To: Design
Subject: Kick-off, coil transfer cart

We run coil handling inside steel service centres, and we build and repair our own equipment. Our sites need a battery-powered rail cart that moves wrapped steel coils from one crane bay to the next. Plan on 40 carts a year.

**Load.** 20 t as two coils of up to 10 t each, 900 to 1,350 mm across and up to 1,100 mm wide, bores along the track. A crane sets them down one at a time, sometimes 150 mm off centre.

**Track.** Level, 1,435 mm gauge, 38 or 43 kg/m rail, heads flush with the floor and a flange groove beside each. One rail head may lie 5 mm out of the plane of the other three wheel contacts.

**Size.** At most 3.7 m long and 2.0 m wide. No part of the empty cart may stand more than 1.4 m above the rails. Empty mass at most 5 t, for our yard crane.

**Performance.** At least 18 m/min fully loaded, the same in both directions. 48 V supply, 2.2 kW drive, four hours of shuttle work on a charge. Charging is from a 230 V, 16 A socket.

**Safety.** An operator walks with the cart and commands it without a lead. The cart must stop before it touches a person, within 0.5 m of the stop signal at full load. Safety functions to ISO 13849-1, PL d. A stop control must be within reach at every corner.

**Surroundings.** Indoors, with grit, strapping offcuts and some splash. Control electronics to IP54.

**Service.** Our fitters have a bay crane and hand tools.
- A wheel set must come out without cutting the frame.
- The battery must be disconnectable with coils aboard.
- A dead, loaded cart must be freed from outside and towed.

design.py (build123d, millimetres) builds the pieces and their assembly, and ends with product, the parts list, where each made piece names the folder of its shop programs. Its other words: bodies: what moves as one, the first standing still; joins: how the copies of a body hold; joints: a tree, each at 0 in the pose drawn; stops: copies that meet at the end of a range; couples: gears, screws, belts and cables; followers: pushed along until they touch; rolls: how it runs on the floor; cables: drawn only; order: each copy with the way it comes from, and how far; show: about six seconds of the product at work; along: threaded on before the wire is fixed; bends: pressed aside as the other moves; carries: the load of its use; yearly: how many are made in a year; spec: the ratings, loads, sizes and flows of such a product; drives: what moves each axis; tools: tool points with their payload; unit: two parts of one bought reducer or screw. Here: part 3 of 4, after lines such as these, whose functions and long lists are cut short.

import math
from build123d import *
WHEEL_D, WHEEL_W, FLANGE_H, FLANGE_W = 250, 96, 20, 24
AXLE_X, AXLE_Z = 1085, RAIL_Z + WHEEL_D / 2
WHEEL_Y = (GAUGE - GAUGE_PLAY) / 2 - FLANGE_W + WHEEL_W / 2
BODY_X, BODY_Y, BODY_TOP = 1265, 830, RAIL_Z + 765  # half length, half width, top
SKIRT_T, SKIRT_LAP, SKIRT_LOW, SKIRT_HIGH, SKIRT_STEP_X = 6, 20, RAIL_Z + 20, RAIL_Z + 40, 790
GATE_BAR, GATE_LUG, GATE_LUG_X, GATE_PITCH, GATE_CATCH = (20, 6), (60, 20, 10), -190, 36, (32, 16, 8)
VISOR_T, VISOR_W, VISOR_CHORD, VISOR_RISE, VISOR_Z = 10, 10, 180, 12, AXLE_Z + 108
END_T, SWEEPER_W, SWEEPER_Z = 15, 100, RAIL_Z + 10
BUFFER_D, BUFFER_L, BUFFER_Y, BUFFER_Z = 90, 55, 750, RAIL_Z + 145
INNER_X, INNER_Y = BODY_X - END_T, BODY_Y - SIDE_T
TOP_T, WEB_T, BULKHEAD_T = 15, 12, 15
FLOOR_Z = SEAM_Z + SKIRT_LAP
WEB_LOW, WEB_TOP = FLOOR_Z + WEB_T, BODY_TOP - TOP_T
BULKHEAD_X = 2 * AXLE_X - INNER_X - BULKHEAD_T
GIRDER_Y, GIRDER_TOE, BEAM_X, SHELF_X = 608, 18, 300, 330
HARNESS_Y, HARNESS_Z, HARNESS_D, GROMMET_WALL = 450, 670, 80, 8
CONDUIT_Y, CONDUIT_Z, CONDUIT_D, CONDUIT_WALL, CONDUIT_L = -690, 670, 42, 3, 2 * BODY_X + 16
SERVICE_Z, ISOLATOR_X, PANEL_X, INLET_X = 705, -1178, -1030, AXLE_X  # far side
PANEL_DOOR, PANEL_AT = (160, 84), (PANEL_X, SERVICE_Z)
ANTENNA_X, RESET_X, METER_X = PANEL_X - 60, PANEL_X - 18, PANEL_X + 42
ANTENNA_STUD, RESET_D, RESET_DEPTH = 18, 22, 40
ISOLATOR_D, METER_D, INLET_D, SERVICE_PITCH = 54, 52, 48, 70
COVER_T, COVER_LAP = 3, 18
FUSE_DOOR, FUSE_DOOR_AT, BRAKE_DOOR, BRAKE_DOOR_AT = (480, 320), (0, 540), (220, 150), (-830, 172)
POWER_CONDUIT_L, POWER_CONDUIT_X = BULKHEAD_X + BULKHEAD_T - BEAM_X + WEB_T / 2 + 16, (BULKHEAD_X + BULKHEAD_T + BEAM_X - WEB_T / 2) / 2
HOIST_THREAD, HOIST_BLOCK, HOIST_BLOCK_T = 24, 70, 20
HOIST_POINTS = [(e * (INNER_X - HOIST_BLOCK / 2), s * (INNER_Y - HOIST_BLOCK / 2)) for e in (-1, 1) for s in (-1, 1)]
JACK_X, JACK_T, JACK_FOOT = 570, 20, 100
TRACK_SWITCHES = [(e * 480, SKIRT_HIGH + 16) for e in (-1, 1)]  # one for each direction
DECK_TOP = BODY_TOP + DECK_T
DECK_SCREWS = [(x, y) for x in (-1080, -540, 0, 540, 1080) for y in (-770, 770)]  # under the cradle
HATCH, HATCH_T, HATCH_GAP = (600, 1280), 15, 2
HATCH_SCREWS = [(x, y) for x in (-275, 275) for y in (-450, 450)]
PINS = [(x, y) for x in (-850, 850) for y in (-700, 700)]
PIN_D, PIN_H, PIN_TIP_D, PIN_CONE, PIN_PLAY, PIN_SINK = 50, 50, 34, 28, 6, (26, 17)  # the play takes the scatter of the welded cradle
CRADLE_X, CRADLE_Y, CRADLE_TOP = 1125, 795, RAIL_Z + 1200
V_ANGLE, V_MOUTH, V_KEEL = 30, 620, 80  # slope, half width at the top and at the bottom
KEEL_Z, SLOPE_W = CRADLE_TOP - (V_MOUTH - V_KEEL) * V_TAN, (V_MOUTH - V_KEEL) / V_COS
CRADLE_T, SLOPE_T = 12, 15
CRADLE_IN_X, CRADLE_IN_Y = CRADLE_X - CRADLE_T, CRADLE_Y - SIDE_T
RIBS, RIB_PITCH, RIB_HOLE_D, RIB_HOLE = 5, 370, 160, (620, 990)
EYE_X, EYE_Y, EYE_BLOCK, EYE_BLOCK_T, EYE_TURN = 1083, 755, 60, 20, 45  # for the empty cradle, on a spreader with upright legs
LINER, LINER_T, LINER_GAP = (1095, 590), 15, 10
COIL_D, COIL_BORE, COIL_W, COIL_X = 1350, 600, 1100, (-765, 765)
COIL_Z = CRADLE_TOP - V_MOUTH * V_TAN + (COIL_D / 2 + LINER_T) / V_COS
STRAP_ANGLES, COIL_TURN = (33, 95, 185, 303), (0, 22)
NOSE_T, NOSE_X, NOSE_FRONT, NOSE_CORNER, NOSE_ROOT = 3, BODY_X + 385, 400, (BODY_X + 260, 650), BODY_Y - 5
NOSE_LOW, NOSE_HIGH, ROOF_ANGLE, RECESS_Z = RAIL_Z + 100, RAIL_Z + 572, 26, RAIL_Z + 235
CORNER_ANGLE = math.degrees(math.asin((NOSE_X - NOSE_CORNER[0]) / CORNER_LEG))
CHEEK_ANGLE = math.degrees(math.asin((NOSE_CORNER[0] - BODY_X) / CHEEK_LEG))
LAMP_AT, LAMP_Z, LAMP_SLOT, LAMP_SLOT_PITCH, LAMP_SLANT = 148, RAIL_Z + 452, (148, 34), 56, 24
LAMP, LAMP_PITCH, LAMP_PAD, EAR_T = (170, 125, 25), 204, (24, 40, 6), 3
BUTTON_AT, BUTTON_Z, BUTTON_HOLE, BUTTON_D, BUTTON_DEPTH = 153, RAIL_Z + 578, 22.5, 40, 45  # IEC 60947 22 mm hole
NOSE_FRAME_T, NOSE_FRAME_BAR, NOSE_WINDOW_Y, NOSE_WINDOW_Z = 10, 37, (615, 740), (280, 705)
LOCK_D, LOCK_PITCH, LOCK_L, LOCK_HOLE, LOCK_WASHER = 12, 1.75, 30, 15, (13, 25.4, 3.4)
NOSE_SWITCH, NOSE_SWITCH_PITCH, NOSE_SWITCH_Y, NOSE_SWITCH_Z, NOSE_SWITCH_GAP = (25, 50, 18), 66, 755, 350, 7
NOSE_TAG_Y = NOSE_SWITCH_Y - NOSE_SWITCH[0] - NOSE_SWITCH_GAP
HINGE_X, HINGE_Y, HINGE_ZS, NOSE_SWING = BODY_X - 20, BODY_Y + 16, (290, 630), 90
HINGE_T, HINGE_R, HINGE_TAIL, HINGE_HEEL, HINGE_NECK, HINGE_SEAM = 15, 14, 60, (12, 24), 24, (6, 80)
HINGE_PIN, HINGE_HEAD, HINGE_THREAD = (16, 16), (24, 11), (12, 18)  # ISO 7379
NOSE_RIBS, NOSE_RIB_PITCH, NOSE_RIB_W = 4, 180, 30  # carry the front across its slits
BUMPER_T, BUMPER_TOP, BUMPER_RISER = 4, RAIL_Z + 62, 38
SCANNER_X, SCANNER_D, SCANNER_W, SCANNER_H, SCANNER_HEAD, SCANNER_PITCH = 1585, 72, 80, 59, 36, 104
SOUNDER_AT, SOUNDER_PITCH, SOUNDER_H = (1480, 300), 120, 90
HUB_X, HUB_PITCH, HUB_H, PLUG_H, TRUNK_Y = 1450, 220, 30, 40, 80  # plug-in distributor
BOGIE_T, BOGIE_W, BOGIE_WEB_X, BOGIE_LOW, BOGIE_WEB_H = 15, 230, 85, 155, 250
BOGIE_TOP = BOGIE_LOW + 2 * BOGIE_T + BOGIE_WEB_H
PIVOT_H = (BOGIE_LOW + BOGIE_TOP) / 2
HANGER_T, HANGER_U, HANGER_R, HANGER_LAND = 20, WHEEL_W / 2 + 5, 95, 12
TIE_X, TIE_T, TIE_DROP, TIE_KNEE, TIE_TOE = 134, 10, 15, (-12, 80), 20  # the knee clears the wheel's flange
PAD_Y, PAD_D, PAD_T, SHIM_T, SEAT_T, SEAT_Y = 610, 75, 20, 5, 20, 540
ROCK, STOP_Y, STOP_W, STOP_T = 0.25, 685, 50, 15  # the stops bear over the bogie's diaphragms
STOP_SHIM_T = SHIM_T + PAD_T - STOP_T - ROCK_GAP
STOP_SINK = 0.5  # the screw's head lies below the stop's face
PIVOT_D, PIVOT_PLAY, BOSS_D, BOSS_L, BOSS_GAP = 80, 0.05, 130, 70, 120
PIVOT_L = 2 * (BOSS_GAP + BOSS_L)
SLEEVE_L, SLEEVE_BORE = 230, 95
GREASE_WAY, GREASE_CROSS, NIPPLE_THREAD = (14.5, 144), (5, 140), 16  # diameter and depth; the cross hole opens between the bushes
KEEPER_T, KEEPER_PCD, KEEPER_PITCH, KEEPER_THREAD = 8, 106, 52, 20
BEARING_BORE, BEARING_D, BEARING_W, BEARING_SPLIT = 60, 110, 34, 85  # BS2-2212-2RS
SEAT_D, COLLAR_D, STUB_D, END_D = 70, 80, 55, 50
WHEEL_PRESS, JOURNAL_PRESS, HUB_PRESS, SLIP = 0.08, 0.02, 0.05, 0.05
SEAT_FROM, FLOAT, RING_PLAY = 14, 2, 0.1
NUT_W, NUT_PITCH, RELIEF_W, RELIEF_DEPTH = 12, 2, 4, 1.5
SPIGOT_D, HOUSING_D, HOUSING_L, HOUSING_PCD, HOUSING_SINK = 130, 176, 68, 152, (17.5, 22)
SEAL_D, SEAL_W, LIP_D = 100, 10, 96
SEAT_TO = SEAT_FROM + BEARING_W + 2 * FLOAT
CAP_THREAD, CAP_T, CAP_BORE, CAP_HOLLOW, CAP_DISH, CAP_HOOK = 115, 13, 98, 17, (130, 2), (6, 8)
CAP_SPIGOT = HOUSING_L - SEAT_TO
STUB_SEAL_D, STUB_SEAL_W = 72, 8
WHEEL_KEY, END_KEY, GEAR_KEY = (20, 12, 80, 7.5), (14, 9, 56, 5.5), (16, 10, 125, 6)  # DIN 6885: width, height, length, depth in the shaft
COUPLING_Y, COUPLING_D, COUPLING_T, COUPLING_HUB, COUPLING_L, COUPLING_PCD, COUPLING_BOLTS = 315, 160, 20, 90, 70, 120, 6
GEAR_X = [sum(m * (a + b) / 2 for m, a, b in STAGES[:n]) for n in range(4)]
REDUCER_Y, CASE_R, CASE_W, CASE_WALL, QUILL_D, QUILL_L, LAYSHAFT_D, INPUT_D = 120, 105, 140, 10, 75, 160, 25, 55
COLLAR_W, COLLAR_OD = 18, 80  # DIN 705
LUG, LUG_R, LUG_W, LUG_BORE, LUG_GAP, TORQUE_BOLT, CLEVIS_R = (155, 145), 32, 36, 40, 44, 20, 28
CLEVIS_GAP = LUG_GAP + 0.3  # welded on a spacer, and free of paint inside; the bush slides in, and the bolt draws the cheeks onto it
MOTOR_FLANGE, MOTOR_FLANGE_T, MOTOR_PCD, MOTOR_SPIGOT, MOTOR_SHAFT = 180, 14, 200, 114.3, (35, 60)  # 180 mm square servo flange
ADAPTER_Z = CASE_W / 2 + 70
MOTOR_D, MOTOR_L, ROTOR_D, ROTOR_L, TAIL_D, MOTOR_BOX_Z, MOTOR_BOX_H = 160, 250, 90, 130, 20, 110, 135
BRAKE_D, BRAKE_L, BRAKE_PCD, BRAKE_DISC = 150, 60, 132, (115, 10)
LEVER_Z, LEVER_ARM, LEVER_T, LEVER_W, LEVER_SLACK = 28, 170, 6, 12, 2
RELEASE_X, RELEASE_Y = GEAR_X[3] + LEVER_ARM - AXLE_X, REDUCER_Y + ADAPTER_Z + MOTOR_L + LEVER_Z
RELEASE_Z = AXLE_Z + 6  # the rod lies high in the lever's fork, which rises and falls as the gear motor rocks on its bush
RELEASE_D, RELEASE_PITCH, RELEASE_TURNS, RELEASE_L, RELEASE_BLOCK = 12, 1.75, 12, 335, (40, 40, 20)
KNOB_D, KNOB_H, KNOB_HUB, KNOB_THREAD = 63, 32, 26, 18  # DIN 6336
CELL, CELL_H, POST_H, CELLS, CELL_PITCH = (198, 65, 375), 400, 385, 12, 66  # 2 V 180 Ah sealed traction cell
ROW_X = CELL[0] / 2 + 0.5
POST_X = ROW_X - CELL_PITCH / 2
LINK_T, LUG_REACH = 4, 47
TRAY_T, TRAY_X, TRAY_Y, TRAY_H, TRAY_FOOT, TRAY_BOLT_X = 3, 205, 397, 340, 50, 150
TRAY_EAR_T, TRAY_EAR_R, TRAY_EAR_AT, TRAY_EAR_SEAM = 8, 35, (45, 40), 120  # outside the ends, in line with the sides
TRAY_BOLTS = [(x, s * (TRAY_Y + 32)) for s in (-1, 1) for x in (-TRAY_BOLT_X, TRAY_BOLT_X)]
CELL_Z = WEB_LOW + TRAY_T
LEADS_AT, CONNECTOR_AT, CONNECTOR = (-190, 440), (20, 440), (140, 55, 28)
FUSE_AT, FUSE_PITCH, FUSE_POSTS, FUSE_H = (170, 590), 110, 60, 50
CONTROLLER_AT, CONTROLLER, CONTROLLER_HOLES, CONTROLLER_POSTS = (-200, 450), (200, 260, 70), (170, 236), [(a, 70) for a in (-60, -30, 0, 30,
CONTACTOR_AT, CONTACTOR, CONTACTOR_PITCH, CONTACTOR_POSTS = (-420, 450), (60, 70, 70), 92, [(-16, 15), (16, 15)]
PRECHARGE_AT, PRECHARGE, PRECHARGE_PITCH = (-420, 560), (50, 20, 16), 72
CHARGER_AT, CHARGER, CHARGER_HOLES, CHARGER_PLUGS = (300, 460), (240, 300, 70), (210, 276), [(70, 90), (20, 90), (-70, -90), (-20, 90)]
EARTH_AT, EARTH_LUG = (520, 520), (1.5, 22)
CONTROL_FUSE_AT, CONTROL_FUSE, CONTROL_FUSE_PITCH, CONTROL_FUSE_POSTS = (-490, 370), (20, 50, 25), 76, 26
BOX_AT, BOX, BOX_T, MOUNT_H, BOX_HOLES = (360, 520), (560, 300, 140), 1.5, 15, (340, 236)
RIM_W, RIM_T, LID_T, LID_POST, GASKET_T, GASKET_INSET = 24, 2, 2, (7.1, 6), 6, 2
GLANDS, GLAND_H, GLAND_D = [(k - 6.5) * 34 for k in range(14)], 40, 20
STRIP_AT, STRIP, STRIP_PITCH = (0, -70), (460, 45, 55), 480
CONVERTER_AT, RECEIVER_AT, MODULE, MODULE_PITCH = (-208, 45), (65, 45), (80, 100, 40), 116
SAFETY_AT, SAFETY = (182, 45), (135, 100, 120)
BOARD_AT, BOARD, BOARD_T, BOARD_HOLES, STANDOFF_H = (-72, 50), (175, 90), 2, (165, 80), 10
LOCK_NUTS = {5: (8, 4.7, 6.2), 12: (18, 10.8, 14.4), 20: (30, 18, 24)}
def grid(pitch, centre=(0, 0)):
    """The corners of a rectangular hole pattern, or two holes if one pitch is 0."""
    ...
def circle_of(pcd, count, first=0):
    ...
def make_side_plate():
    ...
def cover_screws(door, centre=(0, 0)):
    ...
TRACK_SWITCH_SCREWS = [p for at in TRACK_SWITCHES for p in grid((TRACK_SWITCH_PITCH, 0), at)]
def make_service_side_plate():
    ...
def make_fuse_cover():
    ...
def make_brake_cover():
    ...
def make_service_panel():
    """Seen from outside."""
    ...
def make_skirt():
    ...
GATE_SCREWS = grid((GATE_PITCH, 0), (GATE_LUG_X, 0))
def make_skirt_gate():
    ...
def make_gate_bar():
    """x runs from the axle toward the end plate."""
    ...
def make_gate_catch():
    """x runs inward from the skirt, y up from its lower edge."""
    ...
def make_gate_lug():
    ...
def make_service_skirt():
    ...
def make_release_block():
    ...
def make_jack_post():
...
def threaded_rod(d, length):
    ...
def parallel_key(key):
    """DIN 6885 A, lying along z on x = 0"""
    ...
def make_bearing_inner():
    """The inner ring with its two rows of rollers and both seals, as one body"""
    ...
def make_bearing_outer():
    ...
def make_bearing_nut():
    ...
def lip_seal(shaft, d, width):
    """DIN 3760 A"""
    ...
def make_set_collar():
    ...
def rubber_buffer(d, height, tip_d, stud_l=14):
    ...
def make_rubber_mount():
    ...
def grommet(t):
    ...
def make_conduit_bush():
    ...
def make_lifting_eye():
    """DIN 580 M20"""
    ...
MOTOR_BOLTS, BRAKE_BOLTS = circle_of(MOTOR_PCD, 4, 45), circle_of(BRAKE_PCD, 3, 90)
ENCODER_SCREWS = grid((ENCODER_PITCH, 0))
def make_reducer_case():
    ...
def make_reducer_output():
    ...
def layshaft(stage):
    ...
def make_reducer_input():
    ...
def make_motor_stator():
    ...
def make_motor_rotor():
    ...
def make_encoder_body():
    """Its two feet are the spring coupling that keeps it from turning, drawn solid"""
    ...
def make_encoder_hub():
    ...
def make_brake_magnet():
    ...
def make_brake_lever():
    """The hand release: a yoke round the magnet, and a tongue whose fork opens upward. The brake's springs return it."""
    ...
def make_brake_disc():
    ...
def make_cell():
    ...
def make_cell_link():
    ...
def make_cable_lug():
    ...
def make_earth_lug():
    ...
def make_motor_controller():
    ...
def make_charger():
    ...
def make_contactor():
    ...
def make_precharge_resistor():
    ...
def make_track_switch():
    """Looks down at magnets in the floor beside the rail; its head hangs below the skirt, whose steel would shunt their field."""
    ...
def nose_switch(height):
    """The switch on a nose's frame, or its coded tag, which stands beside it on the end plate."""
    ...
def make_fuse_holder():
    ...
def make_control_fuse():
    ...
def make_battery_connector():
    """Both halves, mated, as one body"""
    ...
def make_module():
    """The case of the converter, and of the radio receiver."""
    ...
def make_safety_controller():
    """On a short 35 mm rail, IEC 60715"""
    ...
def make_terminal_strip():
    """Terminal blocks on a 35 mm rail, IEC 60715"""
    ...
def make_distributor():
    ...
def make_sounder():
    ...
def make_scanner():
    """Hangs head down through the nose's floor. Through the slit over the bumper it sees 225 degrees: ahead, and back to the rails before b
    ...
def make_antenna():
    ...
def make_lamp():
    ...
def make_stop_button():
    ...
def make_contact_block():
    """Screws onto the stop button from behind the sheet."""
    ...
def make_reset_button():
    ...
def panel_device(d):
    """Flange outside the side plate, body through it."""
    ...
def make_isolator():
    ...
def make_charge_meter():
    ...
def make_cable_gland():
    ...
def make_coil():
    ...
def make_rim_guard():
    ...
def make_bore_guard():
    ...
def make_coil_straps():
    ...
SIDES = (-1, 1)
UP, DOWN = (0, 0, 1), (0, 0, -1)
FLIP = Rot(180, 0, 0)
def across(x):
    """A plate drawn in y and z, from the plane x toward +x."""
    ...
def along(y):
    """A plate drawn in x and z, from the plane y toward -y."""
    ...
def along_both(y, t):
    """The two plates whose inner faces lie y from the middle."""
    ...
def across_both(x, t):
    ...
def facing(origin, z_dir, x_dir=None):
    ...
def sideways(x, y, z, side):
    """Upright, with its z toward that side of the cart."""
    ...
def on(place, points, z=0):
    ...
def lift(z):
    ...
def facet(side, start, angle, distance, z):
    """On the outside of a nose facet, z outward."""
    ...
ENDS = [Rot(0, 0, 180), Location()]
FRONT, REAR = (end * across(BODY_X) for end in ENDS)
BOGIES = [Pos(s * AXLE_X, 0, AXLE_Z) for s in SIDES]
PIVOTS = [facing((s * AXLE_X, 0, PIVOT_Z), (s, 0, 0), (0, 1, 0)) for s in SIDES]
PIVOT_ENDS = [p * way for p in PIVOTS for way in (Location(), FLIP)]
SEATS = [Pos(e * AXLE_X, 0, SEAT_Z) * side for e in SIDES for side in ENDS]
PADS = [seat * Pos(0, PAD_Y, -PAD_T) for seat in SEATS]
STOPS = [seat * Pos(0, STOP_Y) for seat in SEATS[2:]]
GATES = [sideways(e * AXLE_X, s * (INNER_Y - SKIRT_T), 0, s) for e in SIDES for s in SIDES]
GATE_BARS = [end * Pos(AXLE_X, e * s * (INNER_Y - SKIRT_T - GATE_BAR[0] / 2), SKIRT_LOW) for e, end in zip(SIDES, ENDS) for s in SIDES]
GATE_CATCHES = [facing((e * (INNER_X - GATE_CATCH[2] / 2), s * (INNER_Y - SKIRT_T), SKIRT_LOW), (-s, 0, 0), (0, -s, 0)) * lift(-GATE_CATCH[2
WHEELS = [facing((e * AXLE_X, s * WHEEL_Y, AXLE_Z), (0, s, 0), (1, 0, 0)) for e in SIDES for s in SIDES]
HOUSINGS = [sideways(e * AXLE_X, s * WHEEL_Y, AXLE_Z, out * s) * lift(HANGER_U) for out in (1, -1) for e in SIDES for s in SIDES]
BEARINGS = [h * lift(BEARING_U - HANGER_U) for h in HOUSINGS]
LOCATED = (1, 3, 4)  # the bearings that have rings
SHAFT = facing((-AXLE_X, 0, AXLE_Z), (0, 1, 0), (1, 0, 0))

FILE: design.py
FLANGES = [SHAFT * FLIP * lift(COUPLING_Y), SHAFT * lift(COUPLING_Y)]
HALVES = FLANGES + [f * FLIP for f in FLANGES]
COUPLING_HOLES = circle_of(COUPLING_PCD, COUPLING_BOLTS, 30)
REDUCER = SHAFT * lift(REDUCER_Y)
TORQUE_EYE = REDUCER * Pos(LUG[0], -LUG[1])
COLLARS = [REDUCER * lift(-QUILL_L / 2 - COLLAR_W), REDUCER * lift(QUILL_L / 2)]
MOTOR = REDUCER * Pos(GEAR_X[3], 0, ADAPTER_Z)
BRAKE = MOTOR * lift(MOTOR_L)
ENCODER = BRAKE * lift(BRAKE_L)
RELEASE = sideways(RELEASE_X, 0, RELEASE_Z, 1)
RELEASE_BLOCK_Y, NUT_H, RELEASE_TRAVEL = INNER_Y - SKIRT_T - RELEASE_BLOCK[2], LOCK_NUTS[RELEASE_D][2], RELEASE_TURNS * RELEASE_PITCH
RELEASE_NUTS = [RELEASE * lift(y) * FLIP for y in (RELEASE_Y - LEVER_T / 2 - LEVER_SLACK, RELEASE_BLOCK_Y - RELEASE_TRAVEL, INNER_Y + NUT_H)]  # pulls, stops, locks the knob
KNOB = RELEASE * lift(INNER_Y + NUT_H)
SLOPES = [end * Pos(0, (V_MOUTH + V_KEEL) / 2, (CRADLE_TOP + KEEL_Z) / 2) * Rot(V_ANGLE, 0, 0) for end in ENDS]
EYES = [(e * EYE_X, s * EYE_Y) for e in SIDES for s in SIDES]
COILS = [facing((x + COIL_W / 2, 0, COIL_Z), (-1, 0, 0), (0, -1, 0)) * Rot(0, 0, turn) for x, turn in zip(COIL_X, COIL_TURN)]
COIL_FACES = [c * face for c in COILS for face in (lift(COIL_W), FLIP)]
NOSE_WALL = facing((NOSE_X, 0, 0), (-1, 0, 0), (0, -1, 0))
NOSE_ROOF = Pos(NOSE_X, 0, NOSE_HIGH) * Rot(0, ROOF_ANGLE, 0) * Rot(0, 0, 90)
NOSE_FLOORS = [end * lift(NOSE_LOW + NOSE_T) for end in ENDS]
HINGES = [Pos(e * HINGE_X, HINGE_Y, z) for e in SIDES for z in HINGE_ZS]
HINGE_HANDS = [hand for hand in (lift(HINGE_T) * Rot(0, 180, 0), Location()) for _ in HINGE_ZS]
LOCKS = [FRONT * Pos(*FRONT_LOCK, NOSE_FRAME_T), REAR * Pos(*REAR_LOCK, NOSE_FRAME_T)]
NOSE_SWITCHES = [face * Pos(-s * NOSE_SWITCH_Y, NOSE_SWITCH_Z, NOSE_FRAME_T) for face, s in zip((FRONT, REAR), SIDES)]
NOSE_TAGS = [face * Pos(-s * NOSE_TAG_Y, NOSE_SWITCH_Z) for face, s in zip((FRONT, REAR), SIDES)]
LAMPS = [end * facet(s, (NOSE_X, NOSE_FRONT), CORNER_ANGLE, LAMP_AT, LAMP_Z) * FLIP * lift(NOSE_T) for end in ENDS for s in SIDES]
BUTTONS = [end * facet(s, NOSE_CORNER, CHEEK_ANGLE, BUTTON_AT, BUTTON_Z) for end in ENDS for s in SIDES]
CELL_YS = [((CELLS - 1) / 2 - k) * CELL_PITCH for k in range(CELLS)]
POST_TOP = CELL_Z + POST_H
POSTS = [(s * ROW_X + p * POST_X, y) for s in SIDES for y in CELL_YS for p in SIDES]
LINKS = [Pos(s * (ROW_X + (-1) ** k * POST_X), y - CELL_PITCH / 2, POST_TOP) * Rot(0, 0, 90) for s in SIDES for k, y in enumerate(CELL_YS[:-1])] + [Pos(0, CELL_YS[-1], POST_TOP)]
LUGS = [Pos(s * (ROW_X - POST_X), CELL_YS[0], POST_TOP) for s in SIDES]
SHELF = lift(WEB_LOW)
WEB = sideways(0, GIRDER_Y + WEB_T, 0, 1)
COVERS = [(sideways(x, y, z, 1), door) for (x, z), y, door in ((FUSE_DOOR_AT, BODY_Y, FUSE_DOOR), (BRAKE_DOOR_AT, INNER_Y, BRAKE_DOOR), (PANEL_AT, BODY_Y, PANEL_DOOR))]
SKIRT_INSIDE = along(INNER_Y - SKIRT_T)
CONTROL_BOX = FRONT * Pos(*BOX_AT, MOUNT_H)
BOX_GLANDS = [CONTROL_BOX * facing((x, -BOX[1] / 2, GLAND_H), (0, -1, 0)) for x in GLANDS]
ISOLATOR, INLET = (sideways(x, BODY_Y, SERVICE_Z, 1) for x in (ISOLATOR_X, INLET_X))
METER, ANTENNA, RESET = (sideways(x, BODY_Y + COVER_T, SERVICE_Z, 1) for x in (METER_X, ANTENNA_X, RESET_X))
HARNESS = Pos(0, HARNESS_Y, HARNESS_Z)
POWER_CONDUITS = [Pos(e * POWER_CONDUIT_X, -CONDUIT_Y, CONDUIT_Z) for e in SIDES]
CONDUIT_MOUTHS = [place * facing((s * length / 2, 0, 0), (s, 0, 0)) for place, length in ((Pos(0, CONDUIT_Y, CONDUIT_Z), CONDUIT_L), *((p, POWER_CONDUIT_L) for p in POWER_CONDUITS)) for s in SIDES]

if __name__ == "__main__":
    visor, bulkhead, girder_flange, jack_post, hoist_block, power_conduit = make_visor(), make_bulkhead(), make_girder_flange(), make_jack_post(), make_hoist_block(), make_power_conduit()
    girder_diaphragm, cross_beam, rocker_seat, pivot_boss = make_girder_diaphragm(), make_cross_beam(), make_rocker_seat(), make_pivot_boss()
    cradle_end, cradle_side, cradle_rib, cradle_slope, cradle_land = make_cradle_end(), make_cradle_side(), make_cradle_rib(), make_cradle_slope(), make_cradle_land()
    eye_block, lifting_eye, liner, cradle_pin = make_eye_block(), make_lifting_eye(), make_cradle_liner(), make_cradle_pin()
    bogie_web, bogie_sole, bogie_top, bogie_diaphragm = make_bogie_web(), make_bogie_sole(), make_bogie_top(), make_bogie_diaphragm()
    outer_hanger, inner_hanger, clevis, packer = make_outer_hanger(), make_inner_hanger(), make_torque_clevis(), make_bogie_packer()
    pivot_sleeve, pivot_bush, pivot_pin, keeper = make_pivot_sleeve(), make_pivot_bush(), make_pivot_pin(), make_pin_keeper()
    wheel, drive_axle, idle_axle, spacer, coupling_half = make_wheel(), make_drive_axle(), make_idle_axle(), make_wheel_spacer(), make_coupling_half()
    housing, locating_ring, bearing_cap, through_cap = make_bearing_housing(), make_locating_ring(), make_bearing_cap(), make_through_cap()
    bearing_inner, bearing_outer, bearing_nut = make_bearing_inner(), make_bearing_outer(), make_bearing_nut()
    axle_seal, stub_seal = lip_seal(COLLAR_D, SEAL_D, SEAL_W), lip_seal(STUB_D, STUB_SEAL_D, STUB_SEAL_W)
    wheel_key, end_key, set_collar, set_screw = parallel_key(WHEEL_KEY), parallel_key(END_KEY), make_set_collar(), make_set_screw()
    nose_wall, nose_roof, nose_floor, nose_frame = make_nose_wall(), make_nose_roof(), make_nose_floor(), make_nose_frame()
    recess_wall, recess_roof, bumper, bumper_plate = make_recess_wall(), make_recess_roof(), make_bumper(), make_bumper_plate()
    hinge_lug, hinge_arm, hinge_pin = make_hinge_lug(), make_hinge_arm(), make_hinge_pin()

    lamp, stop_button, contact_block, scanner, sounder, distributor = make_lamp(), make_stop_button(), make_contact_block(), make_scanner(), make_sounder(), make_distributor()
    buffer, rocker_pad, rubber_mount = rubber_buffer(BUFFER_D, BUFFER_L, BUFFER_D - 6), rubber_buffer(PAD_D, PAD_T, PAD_D, SHIM_T + BOGIE_T), make_rubber_mount()
    tray_end, tray_ear, cell, cell_link, cable_lug, gland = make_tray_end(), make_tray_ear(), make_cell(), make_cell_link(), make_cable_lug(), make_cable_gland()
    plate_grommet, conduit_bush = grommet(END_T), make_conduit_bush()
    coil, rim_guard, bore_guard, coil_straps = make_coil(), make_rim_guard(), make_bore_guard(), make_coil_straps()
    m5x8, m6x12, m6x20, m10x25, m12x60, hatch_screw = cap_screw(5, 8), cap_screw(6, 12), cap_screw(6, 20), cap_screw(10, 25), cap_screw(12, 60), sunk_screw(30)
    fitted_bolt, nipple, nose_rib = make_fitted_bolt(), make_grease_nipple(), make_nose_rib()
    deck_screw, housing_screw, post_screw, tray_screw, motor_screw = sunk_screw(35), cap_screw(10, 45), make_post_screw(), cap_screw(12, 16), cap_screw(12, 35)
    pin_screw, brake_screw, connector_screw, mount_screw, service_screw, board_screw = cap_screw(16, 70), cap_screw(6, 70), cap_screw(6, 40), cap_screw(6, 8), cap_screw(5, 16), cap_screw(3, 6)
    m5_nut, m12_nut, gland_nut, lid_post = lock_nut(5), lock_nut(12), thin_nut(GLAND_D, 26, 5), ring(5, *LID_POST, 0.05)
    lamp_pad, clinch_stud, standoff = make_lamp_pad(), stud(5, 16), ring(3, 4.2, STANDOFF_H, 0.05)
    skirt_gate, gate_bar, gate_lug, gate_catch = make_skirt_gate(), make_gate_bar(), make_gate_lug(), make_gate_catch()
    hanger_tie, box_end = make_hanger_tie(), make_control_box_end()
    rocker_stop, stop_screw, stop_shims, pad_shims = make_rocker_stop(), sunk_screw(40), shim_pack(STOP_W, STOP_SHIM_T), shim_pack(PAD_D, SHIM_T)
    lock_screw, lock_washer, track_switch = cap_screw(LOCK_D, LOCK_L), ring(*LOCK_WASHER), make_track_switch()
    door_switch, door_tag = nose_switch(NOSE_SWITCH[2]), nose_switch(NOSE_SWITCH[2] + NOSE_FRAME_T)
    end_key_seat = Pos(END_D / 2 - END_KEY[3], 0, COUPLING_L / 2)

    assembly = Compound(children=[
        along(-INNER_Y) * make_side_plate(),  # Side plate-1
        along(BODY_Y) * make_service_side_plate(),  # Service side plate-1
        along(SKIRT_T - INNER_Y) * make_skirt(),  # Skirt-1
        along(INNER_Y) * make_service_skirt(),  # Service skirt-1
        *[p * skirt_gate for p in GATES],  # Skirt gate
        *[p * gate_bar for p in GATE_BARS],  # Gate bar
        *[p * lift(GATE_BAR[1]) * gate_lug for p in GATE_BARS],  # Gate lug
        *[p * gate_catch for p in GATE_CATCHES],  # Gate catch
        *[p * FLIP * m6x12 for bar in GATE_BARS for p in on(bar, GATE_SCREWS)],  # Gate screw
        *[end * p * jack_post for end in ENDS for p in across_both(JACK_X, JACK_T)],  # Jack post
        *[p * hoist_block for p in on(lift(WEB_TOP - HOIST_BLOCK_T), HOIST_POINTS)],  # Hoist block
        RELEASE * lift(RELEASE_BLOCK_Y) * make_release_block(),  # Release block-1
        *[p * hand * hinge_lug for p, hand in zip(HINGES, HINGE_HANDS)],  # Hinge lug
        *[Pos(e * AXLE_X, 0, VISOR_Z) * p * visor for e in SIDES for p in along_both(INNER_Y, VISOR_T)],  # Visor
        FRONT * lift(-END_T) * make_front_plate(),  # Front plate-1
        REAR * lift(-END_T) * make_rear_plate(),  # Rear plate-1
        *[p * bulkhead for p in across_both(BULKHEAD_X, BULKHEAD_T)],  # Bulkhead
        lift((WEB_LOW + WEB_TOP) / 2) * along(-GIRDER_Y) * make_girder_web(),  # Girder web-1
        WEB * lift(-WEB_T) * make_service_web(),  # Service web-1
        *[Pos(0, s * (INNER_Y + GIRDER_Y - GIRDER_TOE) / 2, FLOOR_Z) * girder_flange for s in SIDES],  # Girder flange
        *[end * p * girder_diaphragm for end in ENDS for p in across_both(BEAM_X - WEB_T / 2, WEB_T)],  # Girder diaphragm
        *[p * cross_beam for p in across_both(BEAM_X - WEB_T / 2, WEB_T)],  # Cross beam
        lift(FLOOR_Z) * make_battery_shelf(),  # Battery shelf-1
        lift(WEB_TOP) * make_top_plate(),  # Top plate-1
        *[p * rocker_seat for p in SEATS],  # Rocker seat
        *[p * lift(BOSS_GAP) * pivot_boss for p in PIVOT_ENDS],  # Pivot boss
        Pos(0, CONDUIT_Y, CONDUIT_Z) * make_conduit(),  # Conduit-1
        *[p * power_conduit for p in POWER_CONDUITS],  # Power conduit
        COVERS[0][0] * make_fuse_cover(),  # Fuse cover-1
        COVERS[1][0] * make_brake_cover(),  # Brake cover-1
        COVERS[2][0] * make_service_panel(),  # Service panel-1
        *[p * m6x12 for place, door in COVERS for p in on(place, cover_screws(door), COVER_T)],  # Cover screw
        *[p * buffer for face in (FRONT, REAR) for p in on(face, BUFFERS)],  # Buffer
        lift(BODY_TOP) * make_deck(),  # Deck-1
        lift(BODY_TOP) * make_battery_hatch(),  # Battery hatch-1
        *[p * deck_screw for p in on(lift(DECK_TOP), DECK_SCREWS)],  # Deck screw
        *[p * hatch_screw for p in on(lift(BODY_TOP + HATCH_T), HATCH_SCREWS)],  # Hatch screw
        *[p * cradle_pin for p in on(lift(DECK_TOP), PINS)],  # Cradle pin
        *[p * pin_screw for p in on(lift(DECK_TOP), PINS, PIN_H - PIN_SINK[1])],  # Pin screw
        lift(DECK_TOP) * make_cradle_base(),  # Cradle base-1
        *[p * cradle_end for p in across_both(CRADLE_IN_X, CRADLE_T)],  # Cradle end
        *[sideways(0, s * CRADLE_IN_Y, 0, s) * cradle_side for s in SIDES],  # Cradle side
        *[across((k - (RIBS - 1) / 2) * RIB_PITCH - CRADLE_T / 2) * cradle_rib for k in range(RIBS)],  # Cradle rib
        *[p * lift(-SLOPE_T) * cradle_slope for p in SLOPES],  # Cradle slope
        lift(KEEL_Z - CRADLE_T) * make_cradle_keel(),  # Cradle keel-1
        *[end * lift(CRADLE_TOP - CRADLE_T) * cradle_land for end in ENDS],  # Cradle land
        *[p * eye_block for p in on(lift(CRADLE_TOP - CRADLE_T - EYE_BLOCK_T), EYES)],  # Eye block
        *[p * Rot(0, 0, EYE_TURN) * lifting_eye for p in on(lift(CRADLE_TOP), EYES)],  # Lifting eye
        *[p * liner for slope in SLOPES for p in on(slope, grid((LINER[0] + LINER_GAP, 0), (0, (SLOPE_W - LINER[1]) / 2 - LINER_GAP)))],  # Cradle liner
        *[b * lift(BOGIE_LOW) * bogie_sole for b in BOGIES],  # Bogie sole
        *[b * lift(BOGIE_TOP - BOGIE_T) * bogie_top for b in BOGIES],  # Bogie top
        *[b * lift(PIVOT_H) * p * bogie_web for b in BOGIES for p in across_both(BOGIE_WEB_X, BOGIE_T)],  # Bogie web
        *[b * lift(PIVOT_H) * p * bogie_diaphragm for b in BOGIES for p in along_both(WHEEL_Y - HANGER_U - (HANGER_T + BOGIE_T) / 2, BOGIE_T)],  # Bogie diaphragm
        *[h * outer_hanger for h in HOUSINGS[:4]],  # Outer hanger
        *[h * inner_hanger for h in HOUSINGS[4:]],  # Inner hanger
        *[b * side * Pos(0, WHEEL_Y) * p * hanger_tie for b in BOGIES for side in ENDS for p in across_both(TIE_X, TIE_T)],  # Hanger tie
        *[BOGIES[0] * Pos(0, REDUCER_Y) * p * clevis for p in along_both(CLEVIS_GAP / 2, WEB_T)],  # Torque clevis
        *[p * pivot_sleeve for p in PIVOTS],  # Pivot sleeve
        *[p * lift(SLEEVE_L / 2) * pivot_bush for p in PIVOT_ENDS],  # Pivot bush
        *[p * lift(PIVOT_L / 2) * pivot_pin for p in PIVOTS],  # Pivot pin
        *[p * lift(PIVOT_L / 2) * keeper for p in PIVOTS],  # Pin keeper
        *[p * lift(PIVOT_L / 2) * nipple for p in PIVOTS],  # Grease nipple
        *[p * m10x25 for pivot in PIVOTS for p in on(pivot, KEEPER_SCREWS, PIVOT_L / 2 + KEEPER_T)],  # Keeper screw
        *[p * packer for p in PADS[:2]],  # Bogie packer
        *[p * lift(PAD_T + SEAT_T) * m12x60 for p in PADS[:2]],  # Packer screw
        *[p * rocker_pad for p in PADS[2:]],  # Rocker pad
        *[p * lift(-SHIM_T) * pad_shims for p in PADS],  # Bogie shim pack
        *[p * FLIP * lift(STOP_SHIM_T) * rocker_stop for p in STOPS],  # Rocker stop
        *[p * lift(-STOP_SHIM_T) * stop_shims for p in STOPS],  # Stop shim pack
        *[p * FLIP * lift(STOP_SHIM_T + STOP_T - STOP_SINK) * stop_screw for p in STOPS],  # Stop screw
        *[w * wheel for w in WHEELS],  # Wheel
        *[w * drive_axle for w in WHEELS[:2]],  # Drive axle
        *[w * idle_axle for w in WHEELS[2:]],  # Idle axle
        *[w * Pos(SEAT_D / 2 - WHEEL_KEY[3], 0) * wheel_key for w in WHEELS],  # Wheel key
        *[w * lift(WHEEL_W / 2) * spacer for w in WHEELS],  # Wheel spacer
        *[h * housing for h in HOUSINGS],  # Bearing housing
        *[p * housing_screw for h in HOUSINGS for p in on(h, HOUSING_SCREWS, HOUSING_L - HOUSING_SINK[1])],  # Housing screw
        *[h * lift(1) * axle_seal for h in HOUSINGS],  # Axle seal
        *[b * bearing_inner for b in BEARINGS],  # Bearing inner ring
        *[b * bearing_outer for b in BEARINGS],  # Bearing outer ring
        *[b * lift(BEARING_W) * bearing_nut for b in BEARINGS],  # Bearing nut
        *[BEARINGS[h - 1] * p * locating_ring for h in LOCATED for p in (lift(-RING_PLAY) * FLIP, lift(BEARING_W + RING_PLAY))],  # Locating ring
        *[h * lift(HOUSING_L) * bearing_cap for h in HOUSINGS[:4] + HOUSINGS[6:]],  # Bearing cap
        *[h * lift(HOUSING_L) * through_cap for h in HOUSINGS[4:6]],  # Through cap
        *[h * lift(HOUSING_L + CAP_T - 1) * FLIP * stub_seal for h in HOUSINGS[4:6]],  # Stub seal
        SHAFT * make_cross_shaft(),  # Cross shaft-1
        *[h * coupling_half for h in HALVES],  # Coupling half
        *[h * end_key_seat * end_key for h in HALVES],  # Coupling key
        *[p * fitted_bolt for f in FLANGES for p in on(f, COUPLING_HOLES, COUPLING_T)],  # Coupling bolt
        *[p * FLIP * m12_nut for f in FLANGES for p in on(f, COUPLING_HOLES, -COUPLING_T)],  # Coupling nut
        REDUCER * Pos(STUB_D / 2 - GEAR_KEY[3], 0) * parallel_key(GEAR_KEY),  # Reducer key-1
        *[c * set_collar for c in COLLARS],  # Set collar
        *[c * facing((0, (STUB_D - SLIP) / 2 + 16, COLLAR_W / 2), (0, 1, 0)) * set_screw for c in COLLARS],  # Set screw
        REDUCER * make_reducer_case(),  # Reducer case-1
        REDUCER * make_reducer_output(),  # Reducer output-1
        REDUCER * Pos(GEAR_X[1], 0) * layshaft(1),  # Reducer slow shaft-1
        REDUCER * Pos(GEAR_X[2], 0) * layshaft(2),  # Reducer fast shaft-1
        REDUCER * Pos(GEAR_X[3], 0) * make_reducer_input(),  # Reducer input-1
        TORQUE_EYE * lift(-LUG_GAP / 2) * ring(TORQUE_BOLT + 0.2, LUG_BORE, LUG_GAP, 1),  # Torque bush-1
        TORQUE_EYE * lift(CLEVIS_GAP / 2 + WEB_T) * cap_screw(TORQUE_BOLT, 100),  # Torque bolt-1
        TORQUE_EYE * FLIP * lift(CLEVIS_GAP / 2 + WEB_T) * lock_nut(TORQUE_BOLT),  # Torque nut-1
        MOTOR * make_motor_stator(),  # Motor stator-1
        MOTOR * make_motor_rotor(),  # Motor rotor-1
        *[p * motor_screw for p in on(MOTOR, MOTOR_BOLTS, MOTOR_FLANGE_T)],  # Motor screw
        BRAKE * make_brake_magnet(),  # Brake magnet-1
        BRAKE * make_brake_disc(),  # Brake disc-1
        BRAKE * make_brake_lever(),  # Brake lever-1
        *[p * brake_screw for p in on(BRAKE, BRAKE_BOLTS, BRAKE_L)],  # Brake screw
        ENCODER * make_encoder_body(),  # Encoder body-1
        ENCODER * make_encoder_hub(),  # Encoder hub-1
        *[p * m5x8 for p in on(ENCODER, ENCODER_SCREWS, EAR_T)],  # Encoder screw
        KNOB * lift(KNOB_THREAD - 3) * threaded_rod(RELEASE_D, RELEASE_L),  # Release rod-1
        *[p * m12_nut for p in RELEASE_NUTS],  # Release nut
        KNOB * make_release_knob(),  # Release knob-1
        *[end * NOSE_WALL * nose_wall for end in ENDS],  # Nose wall
        *[end * NOSE_ROOF * nose_roof for end in ENDS],  # Nose roof
        *[end * lift(NOSE_LOW) * nose_floor for end in ENDS],  # Nose floor
        *[face * nose_frame for face in (FRONT, REAR)],  # Nose frame
        *[end * Pos(NOSE_X - NOSE_T, 0, NOSE_LOW + NOSE_T) * along((k - (NOSE_RIBS - 1) / 2) * NOSE_RIB_PITCH + NOSE_T / 2) * nose_rib for end in ENDS for k in range(NOSE_RIBS)],  # Nose rib
        *[end * Pos(FRAME_X + RECESS_L / 2, 0, (NOSE_LOW + RECESS_Z) / 2) * p * recess_wall for end in ENDS for p in along_both(NOSE_CORNER[1] - NOSE_T, NOSE_T)],  # Recess wall
        *[end * lift(RECESS_Z) * p * recess_roof for end in ENDS for p in (lift(NOSE_T) * FLIP, Location())],  # Recess roof
        *[end * NOSE_WALL * bumper for end in ENDS],  # Bumper
        *[end * lift(BUMPER_TOP - BUMPER_T) * bumper_plate for end in ENDS],  # Bumper plate
        *[p * lift(HINGE_T) * hand * hinge_arm for p, hand in zip(HINGES, HINGE_HANDS)],  # Hinge arm
        *[p * lift(HINGE_T) * hinge_pin for p in HINGES],  # Hinge pin
        *[p * lock_washer for p in LOCKS],  # Nose washer
        *[p * lift(LOCK_WASHER[2]) * lock_screw for p in LOCKS],  # Nose screw
        *[p * door_switch for p in NOSE_SWITCHES],  # Nose switch
        *[p * door_tag for p in NOSE_TAGS],  # Nose tag
        *[p * m5x8 for place in NOSE_SWITCHES + NOSE_TAGS for p in on(place, grid((0, NOSE_SWITCH_PITCH)), EAR_T)],  # Interlock screw
        *[p * lamp for p in LAMPS],  # Lamp
        *[p * lamp_pad for place in LAMPS for p in on(place, grid((LAMP_PITCH, 0)))],  # Lamp pad
        *[p * m5x8 for place in LAMPS for p in on(place, grid((LAMP_PITCH, 0)), LAMP_PAD[2] + EAR_T)],  # Lamp screw
        *[p * stop_button for p in BUTTONS],  # Stop button
        *[p * FLIP * lift(NOSE_T) * contact_block for p in BUTTONS],  # Contact block
        *[f * Pos(SCANNER_X, 0) * scanner for f in NOSE_FLOORS],  # Laser scanner
        *[f * Pos(*SOUNDER_AT) * sounder for f in NOSE_FLOORS],  # Sounder
        *[f * Pos(HUB_X, 0) * distributor for f in NOSE_FLOORS],  # Distributor
        *[p * clinch_stud for f in NOSE_FLOORS for p in on(f, FLOOR_STUDS, -NOSE_T)],  # Floor stud
        *[p * m5_nut for f in NOSE_FLOORS for p in on(f, FLOOR_STUDS, EAR_T)],  # Floor nut
        ANTENNA * make_antenna(),  # Antenna-1
        ANTENNA * FLIP * lift(COVER_T) * thin_nut(12, 18, 6),  # Antenna nut-1
        RESET * make_reset_button(),  # Reset button-1
        RESET * FLIP * lift(COVER_T) * thin_nut(RESET_D, 27, 5),  # Reset nut-1
        *[p * track_switch for p in on(SKIRT_INSIDE, TRACK_SWITCHES)],  # Track switch
        *[p * m5x8 for p in on(SKIRT_INSIDE, TRACK_SWITCH_SCREWS, EAR_T)],  # Switch screw
        SHELF * make_battery_tray(),  # Battery tray-1
        *[end * facing((0, TRAY_Y, WEB_LOW + TRAY_H), (0, 1, 0), DOWN) * tray_end for end in ENDS],  # Tray end
        *[end * Pos(0, TRAY_Y + TRAY_T, WEB_LOW + TRAY_H) * p * tray_ear for end in ENDS for p in across_both(TRAY_X - TRAY_EAR_T, TRAY_EAR_T)],  # Tray ear
        *[p * tray_screw for p in on(SHELF, TRAY_BOLTS, TRAY_T)],  # Tray screw
        *[Pos(s * ROW_X, y, CELL_Z) * cell for s in SIDES for y in CELL_YS],  # Cell
        *[p * cell_link for p in LINKS],  # Cell link
        *[p * cable_lug for p in LUGS],  # Cable lug
        *[p * post_screw for p in on(lift(POST_TOP), POSTS, LINK_T)],  # Post screw
        WEB * Pos(*CONNECTOR_AT) * make_battery_connector(),  # Battery connector-1
        *[p * connector_screw for p in on(WEB, WEB_TAPS[:2], CONNECTOR[2])],  # Connector screw
        WEB * Pos(*FUSE_AT) * make_fuse_holder(),  # Main fuse-1
        FRONT * Pos(*CONTROLLER_AT) * make_motor_controller(),  # Motor controller-1
        FRONT * Pos(*CONTACTOR_AT) * make_contactor(),  # Contactor-1
        FRONT * Pos(*PRECHARGE_AT) * make_precharge_resistor(),  # Precharge resistor-1
        FRONT * Pos(*CONTROL_FUSE_AT) * make_control_fuse(),  # Control fuse-1
        REAR * Pos(*EARTH_AT) * make_earth_lug(),  # Earth lug-1
        REAR * Pos(*EARTH_AT, EARTH_LUG[0]) * m6x12,  # Earth screw-1
        REAR * Pos(*CHARGER_AT) * make_charger(),  # Charger-1
        *[p * m6x20 for p in on(FRONT, FRONT_TAPS[4:], 10) + on(REAR, REAR_TAPS[:4], 10) + on(WEB, WEB_TAPS[2:], 10)],  # Unit screw
        ISOLATOR * make_isolator(),  # Isolator-1
        INLET * panel_device(INLET_D),  # Charging inlet-1
        *[p * service_screw for device in (ISOLATOR, INLET) for p in on(device, grid((SERVICE_PITCH, SERVICE_PITCH)), 6)],  # Service screw
        METER * make_charge_meter(),  # Charge meter-1
        METER * FLIP * lift(COVER_T) * ring(METER_D, METER_D + 12, 10),  # Meter nut-1
        *[p * rubber_mount for p in on(FRONT, FRONT_TAPS[:4])],  # Rubber mount
        CONTROL_BOX * make_control_box(),  # Control box-1
        *[p * mount_screw for p in on(CONTROL_BOX, grid(BOX_HOLES), BOX_T)],  # Mount screw
        *[CONTROL_BOX * p * box_end for p in across_both(BOX[0] / 2 - BOX_T, BOX_T)],  # Control box end
        CONTROL_BOX * lift(BOX[2]) * make_control_box_rim(),  # Control box rim-1
        *[p * lid_post for p in on(CONTROL_BOX, LID_SCREWS, BOX[2])],  # Lid post
        CONTROL_BOX * lift(BOX[2] + RIM_T) * make_lid_gasket(),  # Lid gasket-1
        CONTROL_BOX * lift(BOX[2] + LID_POST[1]) * make_control_lid(),  # Control lid-1
        *[p * m5x8 for p in on(CONTROL_BOX, LID_SCREWS, BOX[2] + LID_POST[1] + LID_T)],  # Lid screw
        *[p * clinch_stud for p in on(CONTROL_BOX, BOX_STUDS)],  # Clinch stud

        *[p * m5_nut for p in on(CONTROL_BOX, BOX_STUDS, BOX_T + EAR_T)],  # Module nut
        CONTROL_BOX * Pos(*STRIP_AT, BOX_T) * make_terminal_strip(),  # Terminal strip-1
        CONTROL_BOX * Pos(*CONVERTER_AT, BOX_T) * make_module(),  # Converter-1
        CONTROL_BOX * Pos(*RECEIVER_AT, BOX_T) * make_module(),  # Radio receiver-1
        CONTROL_BOX * Pos(*SAFETY_AT, BOX_T) * make_safety_controller(),  # Safety controller-1
        *[p * standoff for p in on(CONTROL_BOX, STANDOFFS)],  # Standoff
        CONTROL_BOX * Pos(*BOARD_AT, STANDOFF_H) * make_relay_board(),  # Relay board-1
        *[p * board_screw for p in on(CONTROL_BOX, STANDOFFS, STANDOFF_H + BOARD_T)],  # Board screw
        *[p * gland for p in BOX_GLANDS],  # Cable gland
        *[p * FLIP * lift(BOX_T) * gland_nut for p in BOX_GLANDS],  # Gland nut
        *[HARNESS * p * plate_grommet for p in across_both(INNER_X, END_T) + across_both(BULKHEAD_X, BULKHEAD_T)[:1]],  # Plate grommet
        WEB * Pos(*LEADS_AT, -WEB_T) * grommet(WEB_T),  # Web grommet-1
        *[p * conduit_bush for p in CONDUIT_MOUTHS],  # Conduit bush
        *[c * coil for c in COILS],  # Coil
        *[p * rim_guard for p in COIL_FACES],  # Coil rim guard
        *[p * bore_guard for p in COIL_FACES],  # Coil bore guard
        *[c * coil_straps for c in COILS],  # Coil straps
    ])


# ======== The product

YELLOW, BLACK = "#ffb000 paint", "#241c1a paint"
S235, S355, C45, CRMO = "mild steel S235", "structural steel S355", "steel C45", "alloy steel 42CrMo4"
BEARING = "sealed spherical roller bearing BS2-2212-2RS, 60 x 110 x 34, greased for life"
GEARBOX = "parallel-shaft helical gearbox reducer 58.6:1, 55 mm hollow shaft, 1000 N m lasting, 2000 N m at starts, oiled for life"
DRIVE_MOTOR = "brushless DC motor 48 V 2.2 kW 1500 rpm 14 N m with Hall sensor encoder, 180 mm flange, second shaft end"
SPRING_BRAKE = "spring-applied brake 24 V 30 W 20 N m with hand release and lift monitor"
SAFETY_ENCODER = "safety encoder sin/cos 1024, 24 V 1 W, PL d, keyed 12 mm blind hollow shaft, M12 plug"
STEEL_COIL = "wrapped steel coil 1350 x 1100"


def made(material, finish, *names, **more):
    return {name: {"folder": name.lower().replace(" ", "_"), "material": material, "finish": finish, **more} for name in names}


def bought(what, finish=None, grams=None, **more):
    return {"bought": what, **({"finish": finish} if finish else {}), **({"grams": grams} if grams else {}), **more}


def thread(male, d, pitch, start, end, at=(0, 0)):
    return {"male": male, "d": d, "pitch": pitch, "from": [*at, start], "to": [*at, end]}


def copies(name, *numbers):
    return [f"{name}-{n}" for n in numbers]


def run(name, first, last):
    return copies(name, *range(first, last + 1))


def joined(kind, first, *others):
    return [[first, other, kind] for group in others for other in ([group] if isinstance(group, str) else group)]


def paired(kind, firsts, seconds):
    return [[a, b, kind] for a, b in zip(firsts, seconds)]


def put(what, way=None, travel=None):
    """One step of the assembly; a list of moves in place of a way is a path."""
    step = {"put": [what] if isinstance(what, str) else what}
    return step if way is None else {**step, "path": way} if travel is None else {**step, "from": list(way), "travel": travel}


def group(name, steps, way=None, travel=None):
    return [{"group": name, "steps": steps}, put("@" + name, way, travel)]


def outward(place):
    return [round(v, 6) for v in Plane(place).z_dir]


def cable(d, finish, *corners, body="frame"):
    """A cable on one body through the corners, each turned with a radius of 3.5 diameters. Its cores, ties and end lugs are not drawn"""
    corners = [Vector(c) for c in corners]
    ways = [(b - a).normalized() for a, b in zip(corners, corners[1:])]
    through = [(corners[0], ways[0])]
    for corner, before, after in zip(corners[1:], ways, ways[1:]):
        reach = 3.5 * d * math.tan(math.radians(before.get_angle(after)) / 2)
        through += [(corner - before * reach, before), (corner + after * reach, after)] if reach > 0.01 else [(corner, before)]
    through.append((corners[-1], ways[-1]))
    return {"d": d, "finish": finish, "through": [[body, [round(v, 2) for v in p], [round(v, 4) for v in w]] for p, w in through]}


PIECES = {
    **made(S235, YELLOW, "Skirt", "Service skirt", "Visor", "Conduit", "Power conduit", "Fuse cover", "Brake cover", "Release block", "Pin keeper"),
    **made(S235, YELLOW, "Service panel", "Skirt gate", "Gate bar", "Gate lug", "Gate catch"),
    **made(S235, "zinc steel", "Bogie packer", "Rocker stop"),
    **made(S235, YELLOW, "Nose wall", "Nose roof", "Nose floor", "Nose frame", "Nose rib", "Recess wall", "Recess roof", "Lamp pad", "Bumper", "Bumper plate"),
    **made(S355, YELLOW, "Service web", "Jack post", "Hoist block", "Hinge lug", "Hinge arm"),
    **made(S355, YELLOW, "Side plate", "Service side plate", "Front plate", "Rear plate", "Bulkhead", "Girder web", "Girder flange", "Girder diaphragm", "Cross beam", "Battery shelf", "Top plate", "Rocker seat", "Pivot boss"),
    **made(S355, YELLOW, "Cradle base", "Cradle end", "Cradle side", "Cradle rib", "Cradle slope", "Cradle keel", "Cradle land", "Eye block"),
    **made(S355, YELLOW, "Bogie sole", "Bogie top", "Bogie web", "Bogie diaphragm", "Outer hanger", "Inner hanger", "Hanger tie", "Torque clevis", "Pivot sleeve"),
    **made(S235, BLACK, "Deck", "Battery hatch", "Battery tray", "Tray end", "Tray ear"),
    **made("steel DC01", "light grey paint", "Control box", "Control box end", "Control box rim", "Control lid"),
    **made("foam", "black rubber", "Lid gasket"),
    **made("rubber NR", "black rubber", "Cradle liner"),
    **made("phosphor bronze", "bronze", "Pivot bush"),
    **made("FR4", "green plastic", "Relay board"),
    **made(C45, "zinc steel", "Cradle pin"),
    **made(C45, "blackened steel", "Coupling half", "Wheel spacer", "Locating ring"),
    **made(CRMO, "steel", "Wheel", "Drive axle", "Idle axle", "Cross shaft", "Pivot pin"),
    **made(C45, YELLOW, "Bearing housing", threads=[thread(False, CAP_THREAD, NUT_PITCH, HOUSING_L, SEAT_TO + RELIEF_W)]),
    **made(C45, YELLOW, "Bearing cap", "Through cap", threads=[thread(True, CAP_THREAD, NUT_PITCH, -RELIEF_W, 2 - CAP_SPIGOT)]),
    "Deck screw": bought("ISO10642 M12x35", "blackened steel"),
    "Hatch screw": bought("ISO10642 M12x30", "blackened steel"),
    "Pin screw": bought("ISO4762 M16x70"),
    "Keeper screw": bought("ISO4762 M10x25"),
    "Packer screw": bought("ISO4762 M12x60"),
    "Stop screw": bought("ISO10642 M12x40", "blackened steel"),
    "Bogie shim pack": bought("slotted stainless machinery shims 75 x 75, leaves of 0.1 to 3 mm", "steel", material="stainless steel 304"),
    "Stop shim pack": bought("slotted stainless machinery shims 50 x 50, leaves of 0.1 to 3 mm", "steel", material="stainless steel 304"),
    "Gate screw": bought("ISO4762 M6x12"),
    "Housing screw": bought("ISO4762 M10x45"),
    "Coupling bolt": bought("fitted bolt DIN 609 M12 x 60, 8.8", "blackened steel", material="steel", threads=[thread(True, 12, 1.75, -38, -60)]),
    "Coupling nut": bought("ISO7040 M12"),
    "Set screw": bought("ISO4026 M10x16"),
    "Torque bolt": bought("ISO4762 M20x100"),
    "Torque nut": bought("ISO7040 M20"),
    "Motor screw": bought("ISO4762 M12x35"),
    "Brake screw": bought("ISO4762 M6x70"),
    "Encoder screw": bought("ISO4762 M5x8"),
    "Nose screw": bought(f"ISO4762 M{LOCK_D}x{LOCK_L}"),
    "Nose washer": bought("wedge-locking washer pair DIN 25201-4 M12, wide, 13 x 25.4 x 3.4", "zinc steel", material="steel"),
    "Interlock screw": bought("ISO4762 M5x8"),
    "Hinge pin": bought("shoulder screw ISO 7379 16 x 16, M12", "blackened steel", material="steel", threads=[thread(True, HINGE_THREAD[0], 1.75, 0, -HINGE_THREAD[1])]),
    "Cover screw": bought("ISO4762 M6x12"),
    "Switch screw": bought("ISO4762 M5x8"),
    "Release rod": bought(f"ROD M{RELEASE_D}x{RELEASE_L}", "zinc steel"),
    "Release nut": bought("ISO7040 M12"),
    "Release knob": bought("star knob DIN 6336 63 mm, M12", "black plastic", 70, threads=[thread(False, RELEASE_D, RELEASE_PITCH, 0, KNOB_THREAD)]),
    "Floor stud": bought("STUD M5x16"),
    "Floor nut": bought("ISO7040 M5"),
    "Earth screw": bought("ISO4762 M6x12", "zinc steel"),
    "Earth lug": bought("crimp ring lug 2.5 mm2 M6", "tin", 2, material="copper"),
    "Grease nipple": bought("cone grease nipple, head DIN 71412 A, M16 x 1.5", "zinc steel", material="steel", threads=[thread(True, NIPPLE_THREAD, 1.5, 0, -7)]),
    "Lid screw": bought("ISO4762 M5x8"),
    "Tray screw": bought("ISO4762 M12x16"),
    "Post screw": bought("fully insulated pole screw M10 x 20", "black plastic", 24, material="steel", threads=[thread(True, 10, 1.5, 0, -20)]),
    "Connector screw": bought("ISO4762 M6x40"),
    "Unit screw": bought("ISO4762 M6x20"),
    "Mount screw": bought("ISO4762 M6x8"),
    "Service screw": bought("ISO4762 M5x16"),
    "Board screw": bought("ISO4762 M3x6"),
    "Lamp screw": bought("ISO4762 M5x8"),
    "Module nut": bought("ISO7040 M5"),
    "Antenna nut": bought("ISO4035 M12"),
    "Lid post": bought("STANDOFF M5x6"),
    "Clinch stud": bought("STUD M5x16"),
    "Standoff": bought("STANDOFF M3x10"),
    "Lifting eye": bought("eye bolt DIN 580 M20", "zinc steel", material="steel", threads=[thread(True, 20, 2.5, 0, -30)]),
    "Wheel key": bought("parallel key DIN 6885 A 20 x 12 x 80", "steel", material="steel"),
    "Coupling key": bought("parallel key DIN 6885 A 14 x 9 x 56", "steel", material="steel"),
    "Reducer key": bought("parallel key DIN 6885 A 16 x 10 x 125", "steel", material="steel"),
    "Set collar": bought("set collar DIN 705 A 55", "zinc steel", material="steel", threads=[{"male": False, "d": 10, "pitch": 1.5, "from": [0, COLLAR_OD / 2, COLLAR_W / 2], "to": [0, STUB_D / 2, COLLAR_W / 2]}]),
    "Bearing inner ring": bought(BEARING, "steel", 750, material="bearing steel 100Cr6"),
    "Bearing outer ring": bought(BEARING, "steel", 400, material="bearing steel 100Cr6"),
    "Bearing nut": bought("self-locking bearing nut KMK 12, M60 x 2", "steel", material="steel", threads=[thread(False, BEARING_BORE, NUT_PITCH, 0, NUT_W)]),
    "Axle seal": bought("radial shaft seal DIN 3760 A 80 x 100 x 10", "black rubber", 35, material="rubber NBR"),
    "Stub seal": bought("radial shaft seal DIN 3760 A 55 x 72 x 8", "black rubber", 18, material="rubber NBR"),
    "Buffer": bought("rubber buffer 90 x 55 with M12 stud", "#3a2c26 rubber", 520, material="rubber NR", threads=[thread(True, 12, 1.75, 0, -14)]),
    "Rocker pad": bought("rubber buffer 75 x 20 with M12 stud", "black rubber", 210, material="rubber NR", threads=[thread(True, 12, 1.75, 0, -SHIM_T - BOGIE_T)]),
    "Rubber mount": bought("anti-vibration mount 20 x 15, M6 male and female", "black rubber", 16, threads=[thread(True, 6, 1, 0, -12), thread(False, 6, 1, MOUNT_H, MOUNT_H - 9)]),
    "Torque bush": bought("bonded steel-sleeved bush 20 x 40 x 44", "black rubber", 160),
    "Reducer case": bought(GEARBOX, "#3b5f86 paint", 36000, material="cast iron", threads=[thread(False, 12, 1.75, ADAPTER_Z, ADAPTER_Z - 26, (GEAR_X[3] + x, y)) for x, y in MOTOR_BOLTS]),
    **{name: bought(GEARBOX, "steel", material="steel") for name in ("Reducer output", "Reducer slow shaft", "Reducer fast shaft", "Reducer input")},
    "Motor stator": bought(DRIVE_MOTOR, "#3b5f86 paint", 21000, threads=[thread(False, 6, 1, MOTOR_L, MOTOR_L - 14, at) for at in BRAKE_BOLTS]),
    "Motor rotor": bought(DRIVE_MOTOR, "steel", 7000),
    "Brake magnet": bought(SPRING_BRAKE, "blackened steel", 3200, threads=[thread(False, 5, 0.8, BRAKE_L, BRAKE_L - 10, at) for at in ENCODER_SCREWS]),
    "Brake disc": bought(SPRING_BRAKE, "grey plastic", 300),
    "Brake lever": bought(SPRING_BRAKE, "zinc steel", material="steel"),
    "Encoder body": bought(SAFETY_ENCODER, "aluminium", 210),
    "Encoder hub": bought(SAFETY_ENCODER, "steel", 50),
    "Cell": bought("sealed maintenance-free gel lead-acid traction battery cell 2 V 180 Ah, 65 x 198 x 400", "#d9d9d2 plastic", 13500, threads=[thread(False, 10, 1.5, POST_H, POST_H - 22, at) for at in grid((2 * POST_X, 0))]),
    "Cell link": bought("insulated cell connector 25 mm2 x 66", "black plastic", 60, material="copper"),
    "Cable lug": bought("insulated crimp cable lug 25 mm2 M10", "tin", 25, material="copper"),
    "Battery connector": bought("keyed battery plug and socket 175 A", "blue plastic", 350),
    "Main fuse": bought("fuse holder with 160 A fuse", "black plastic", 220),
    "Control fuse": bought("fuse holder with 10 A fuse, 58 V", "black plastic", 60),
    "Isolator": bought("battery isolator switch 48 V 250 A", "red plastic", 400),
    "Contactor": bought("main contactor 48 V 200 A with mirror contact, coil 24 V 12 W", "black plastic", 650),
    "Precharge resistor": bought("aluminium-clad precharge resistor 100 ohm, 50 W rating", "aluminium", 45),
    "Safety controller": bought("modular safety controller 24 V 12 W, PL e: 40 inputs, 12 solid-state outputs, 4 force-guided contacts, sin/cos motion monitor", "yellow plastic", 750),
    "Reset button": bought("reset push button 22 mm, 1 NO 24 V", "blue plastic", 30, threads=[thread(True, RESET_D, 1, 0, -22)]),
    "Reset nut": bought("panel nut M22 x 1", "zinc steel", 6, threads=[thread(False, RESET_D, 1, 0, 5)]),
    "Track switch": bought("polarised magnetic limit switch 24 V, IP67, works at 2.5 mT, 2 NC stop contacts (south pole) and 1 slow contact (north pole)", "black plastic", 120),
    "Nose switch": bought("RFID-coded safety door switch 24 V, PL e, 2 outputs, IP67, on within 10 mm and off beyond 18", "black plastic", 60),
    "Nose tag": bought("passive coded RFID tag with 10 mm spacer", "black plastic", 40),
    "Motor controller": bought("brushless motor controller 48 V 150 A with safe torque off, contactor and brake outputs", "dark grey paint", 3200),
    "Charger": bought("on-board battery charger 230 V to 48 V 30 A with input and output fuses and drive interlock", "aluminium", 5500),
    "Charging inlet": bought("mains inlet 230 V 16 A with flap, IP54", "blue plastic", 160),
    "Charge meter": bought("battery charge meter 48 V, 52 mm", "black plastic", 110, threads=[thread(True, METER_D, 1.5, 0, -30)]),
    "Meter nut": bought("ring nut M52 x 1.5", "black plastic", 12, threads=[thread(False, METER_D, 1.5, 0, 10)]),
    "Converter": bought("DC-DC converter 48 V to 24 V 240 W", "aluminium", 450),
    "Radio receiver": bought("industrial radio remote receiver 24 V with two stop relays", "orange plastic", 380),
    "Antenna": bought("puck antenna 433 MHz, M12 stud", "black plastic", 60, threads=[thread(True, 12, 1.75, 0, -ANTENNA_STUD)]),
    "Terminal strip": bought("terminal blocks on DIN rail", "grey plastic", 650),
    "Distributor": bought("M12 distribution box, 8 keyed sockets, with its plugs", "black plastic", 420),
    "Sounder": bought("warning sounder 24 V 5 W", "black plastic", 300),
    "Laser scanner": bought("safety laser scanner 24 V 6 W, PL d, 270 degrees", "black plastic", 500),
    "Lamp": bought("amber LED lamp 24 V 6 W", "#ffd27a plastic", 280),
    "Stop button": bought("emergency stop button 22 mm, 40 mm mushroom", "red plastic", 30, threads=[thread(True, 22, 1, 0, -22)]),
    "Contact block": bought("contact block 2 NC 24 V with ring nut M22 x 1", "black plastic", 35, threads=[thread(False, 22, 1, 0, 22)]),
    "Cable gland": bought("cable gland M20 x 1.5", "grey plastic", 10, threads=[thread(True, GLAND_D, 1.5, 0, -9)]),
    "Gland nut": bought("gland lock nut M20 x 1.5", "grey plastic", 3, threads=[thread(False, GLAND_D, 1.5, 0, 5)]),
    "Plate grommet": bought("rubber grommet 80 x 15", "black rubber", material="rubber EPDM"),
    "Web grommet": bought("rubber grommet 80 x 12", "black rubber", material="rubber EPDM"),
    "Conduit bush": bought("conduit end bush 36 mm", "black rubber", material="rubber EPDM"),
    "Coil": bought(STEEL_COIL, "#a8928c paint", 9.5e6, material="steel", prop=True),
    "Coil rim guard": bought(STEEL_COIL, "#b9c3cc paint", material="steel", prop=True),
    "Coil bore guard": bought(STEEL_COIL, "#b9c3cc paint", material="steel", prop=True),
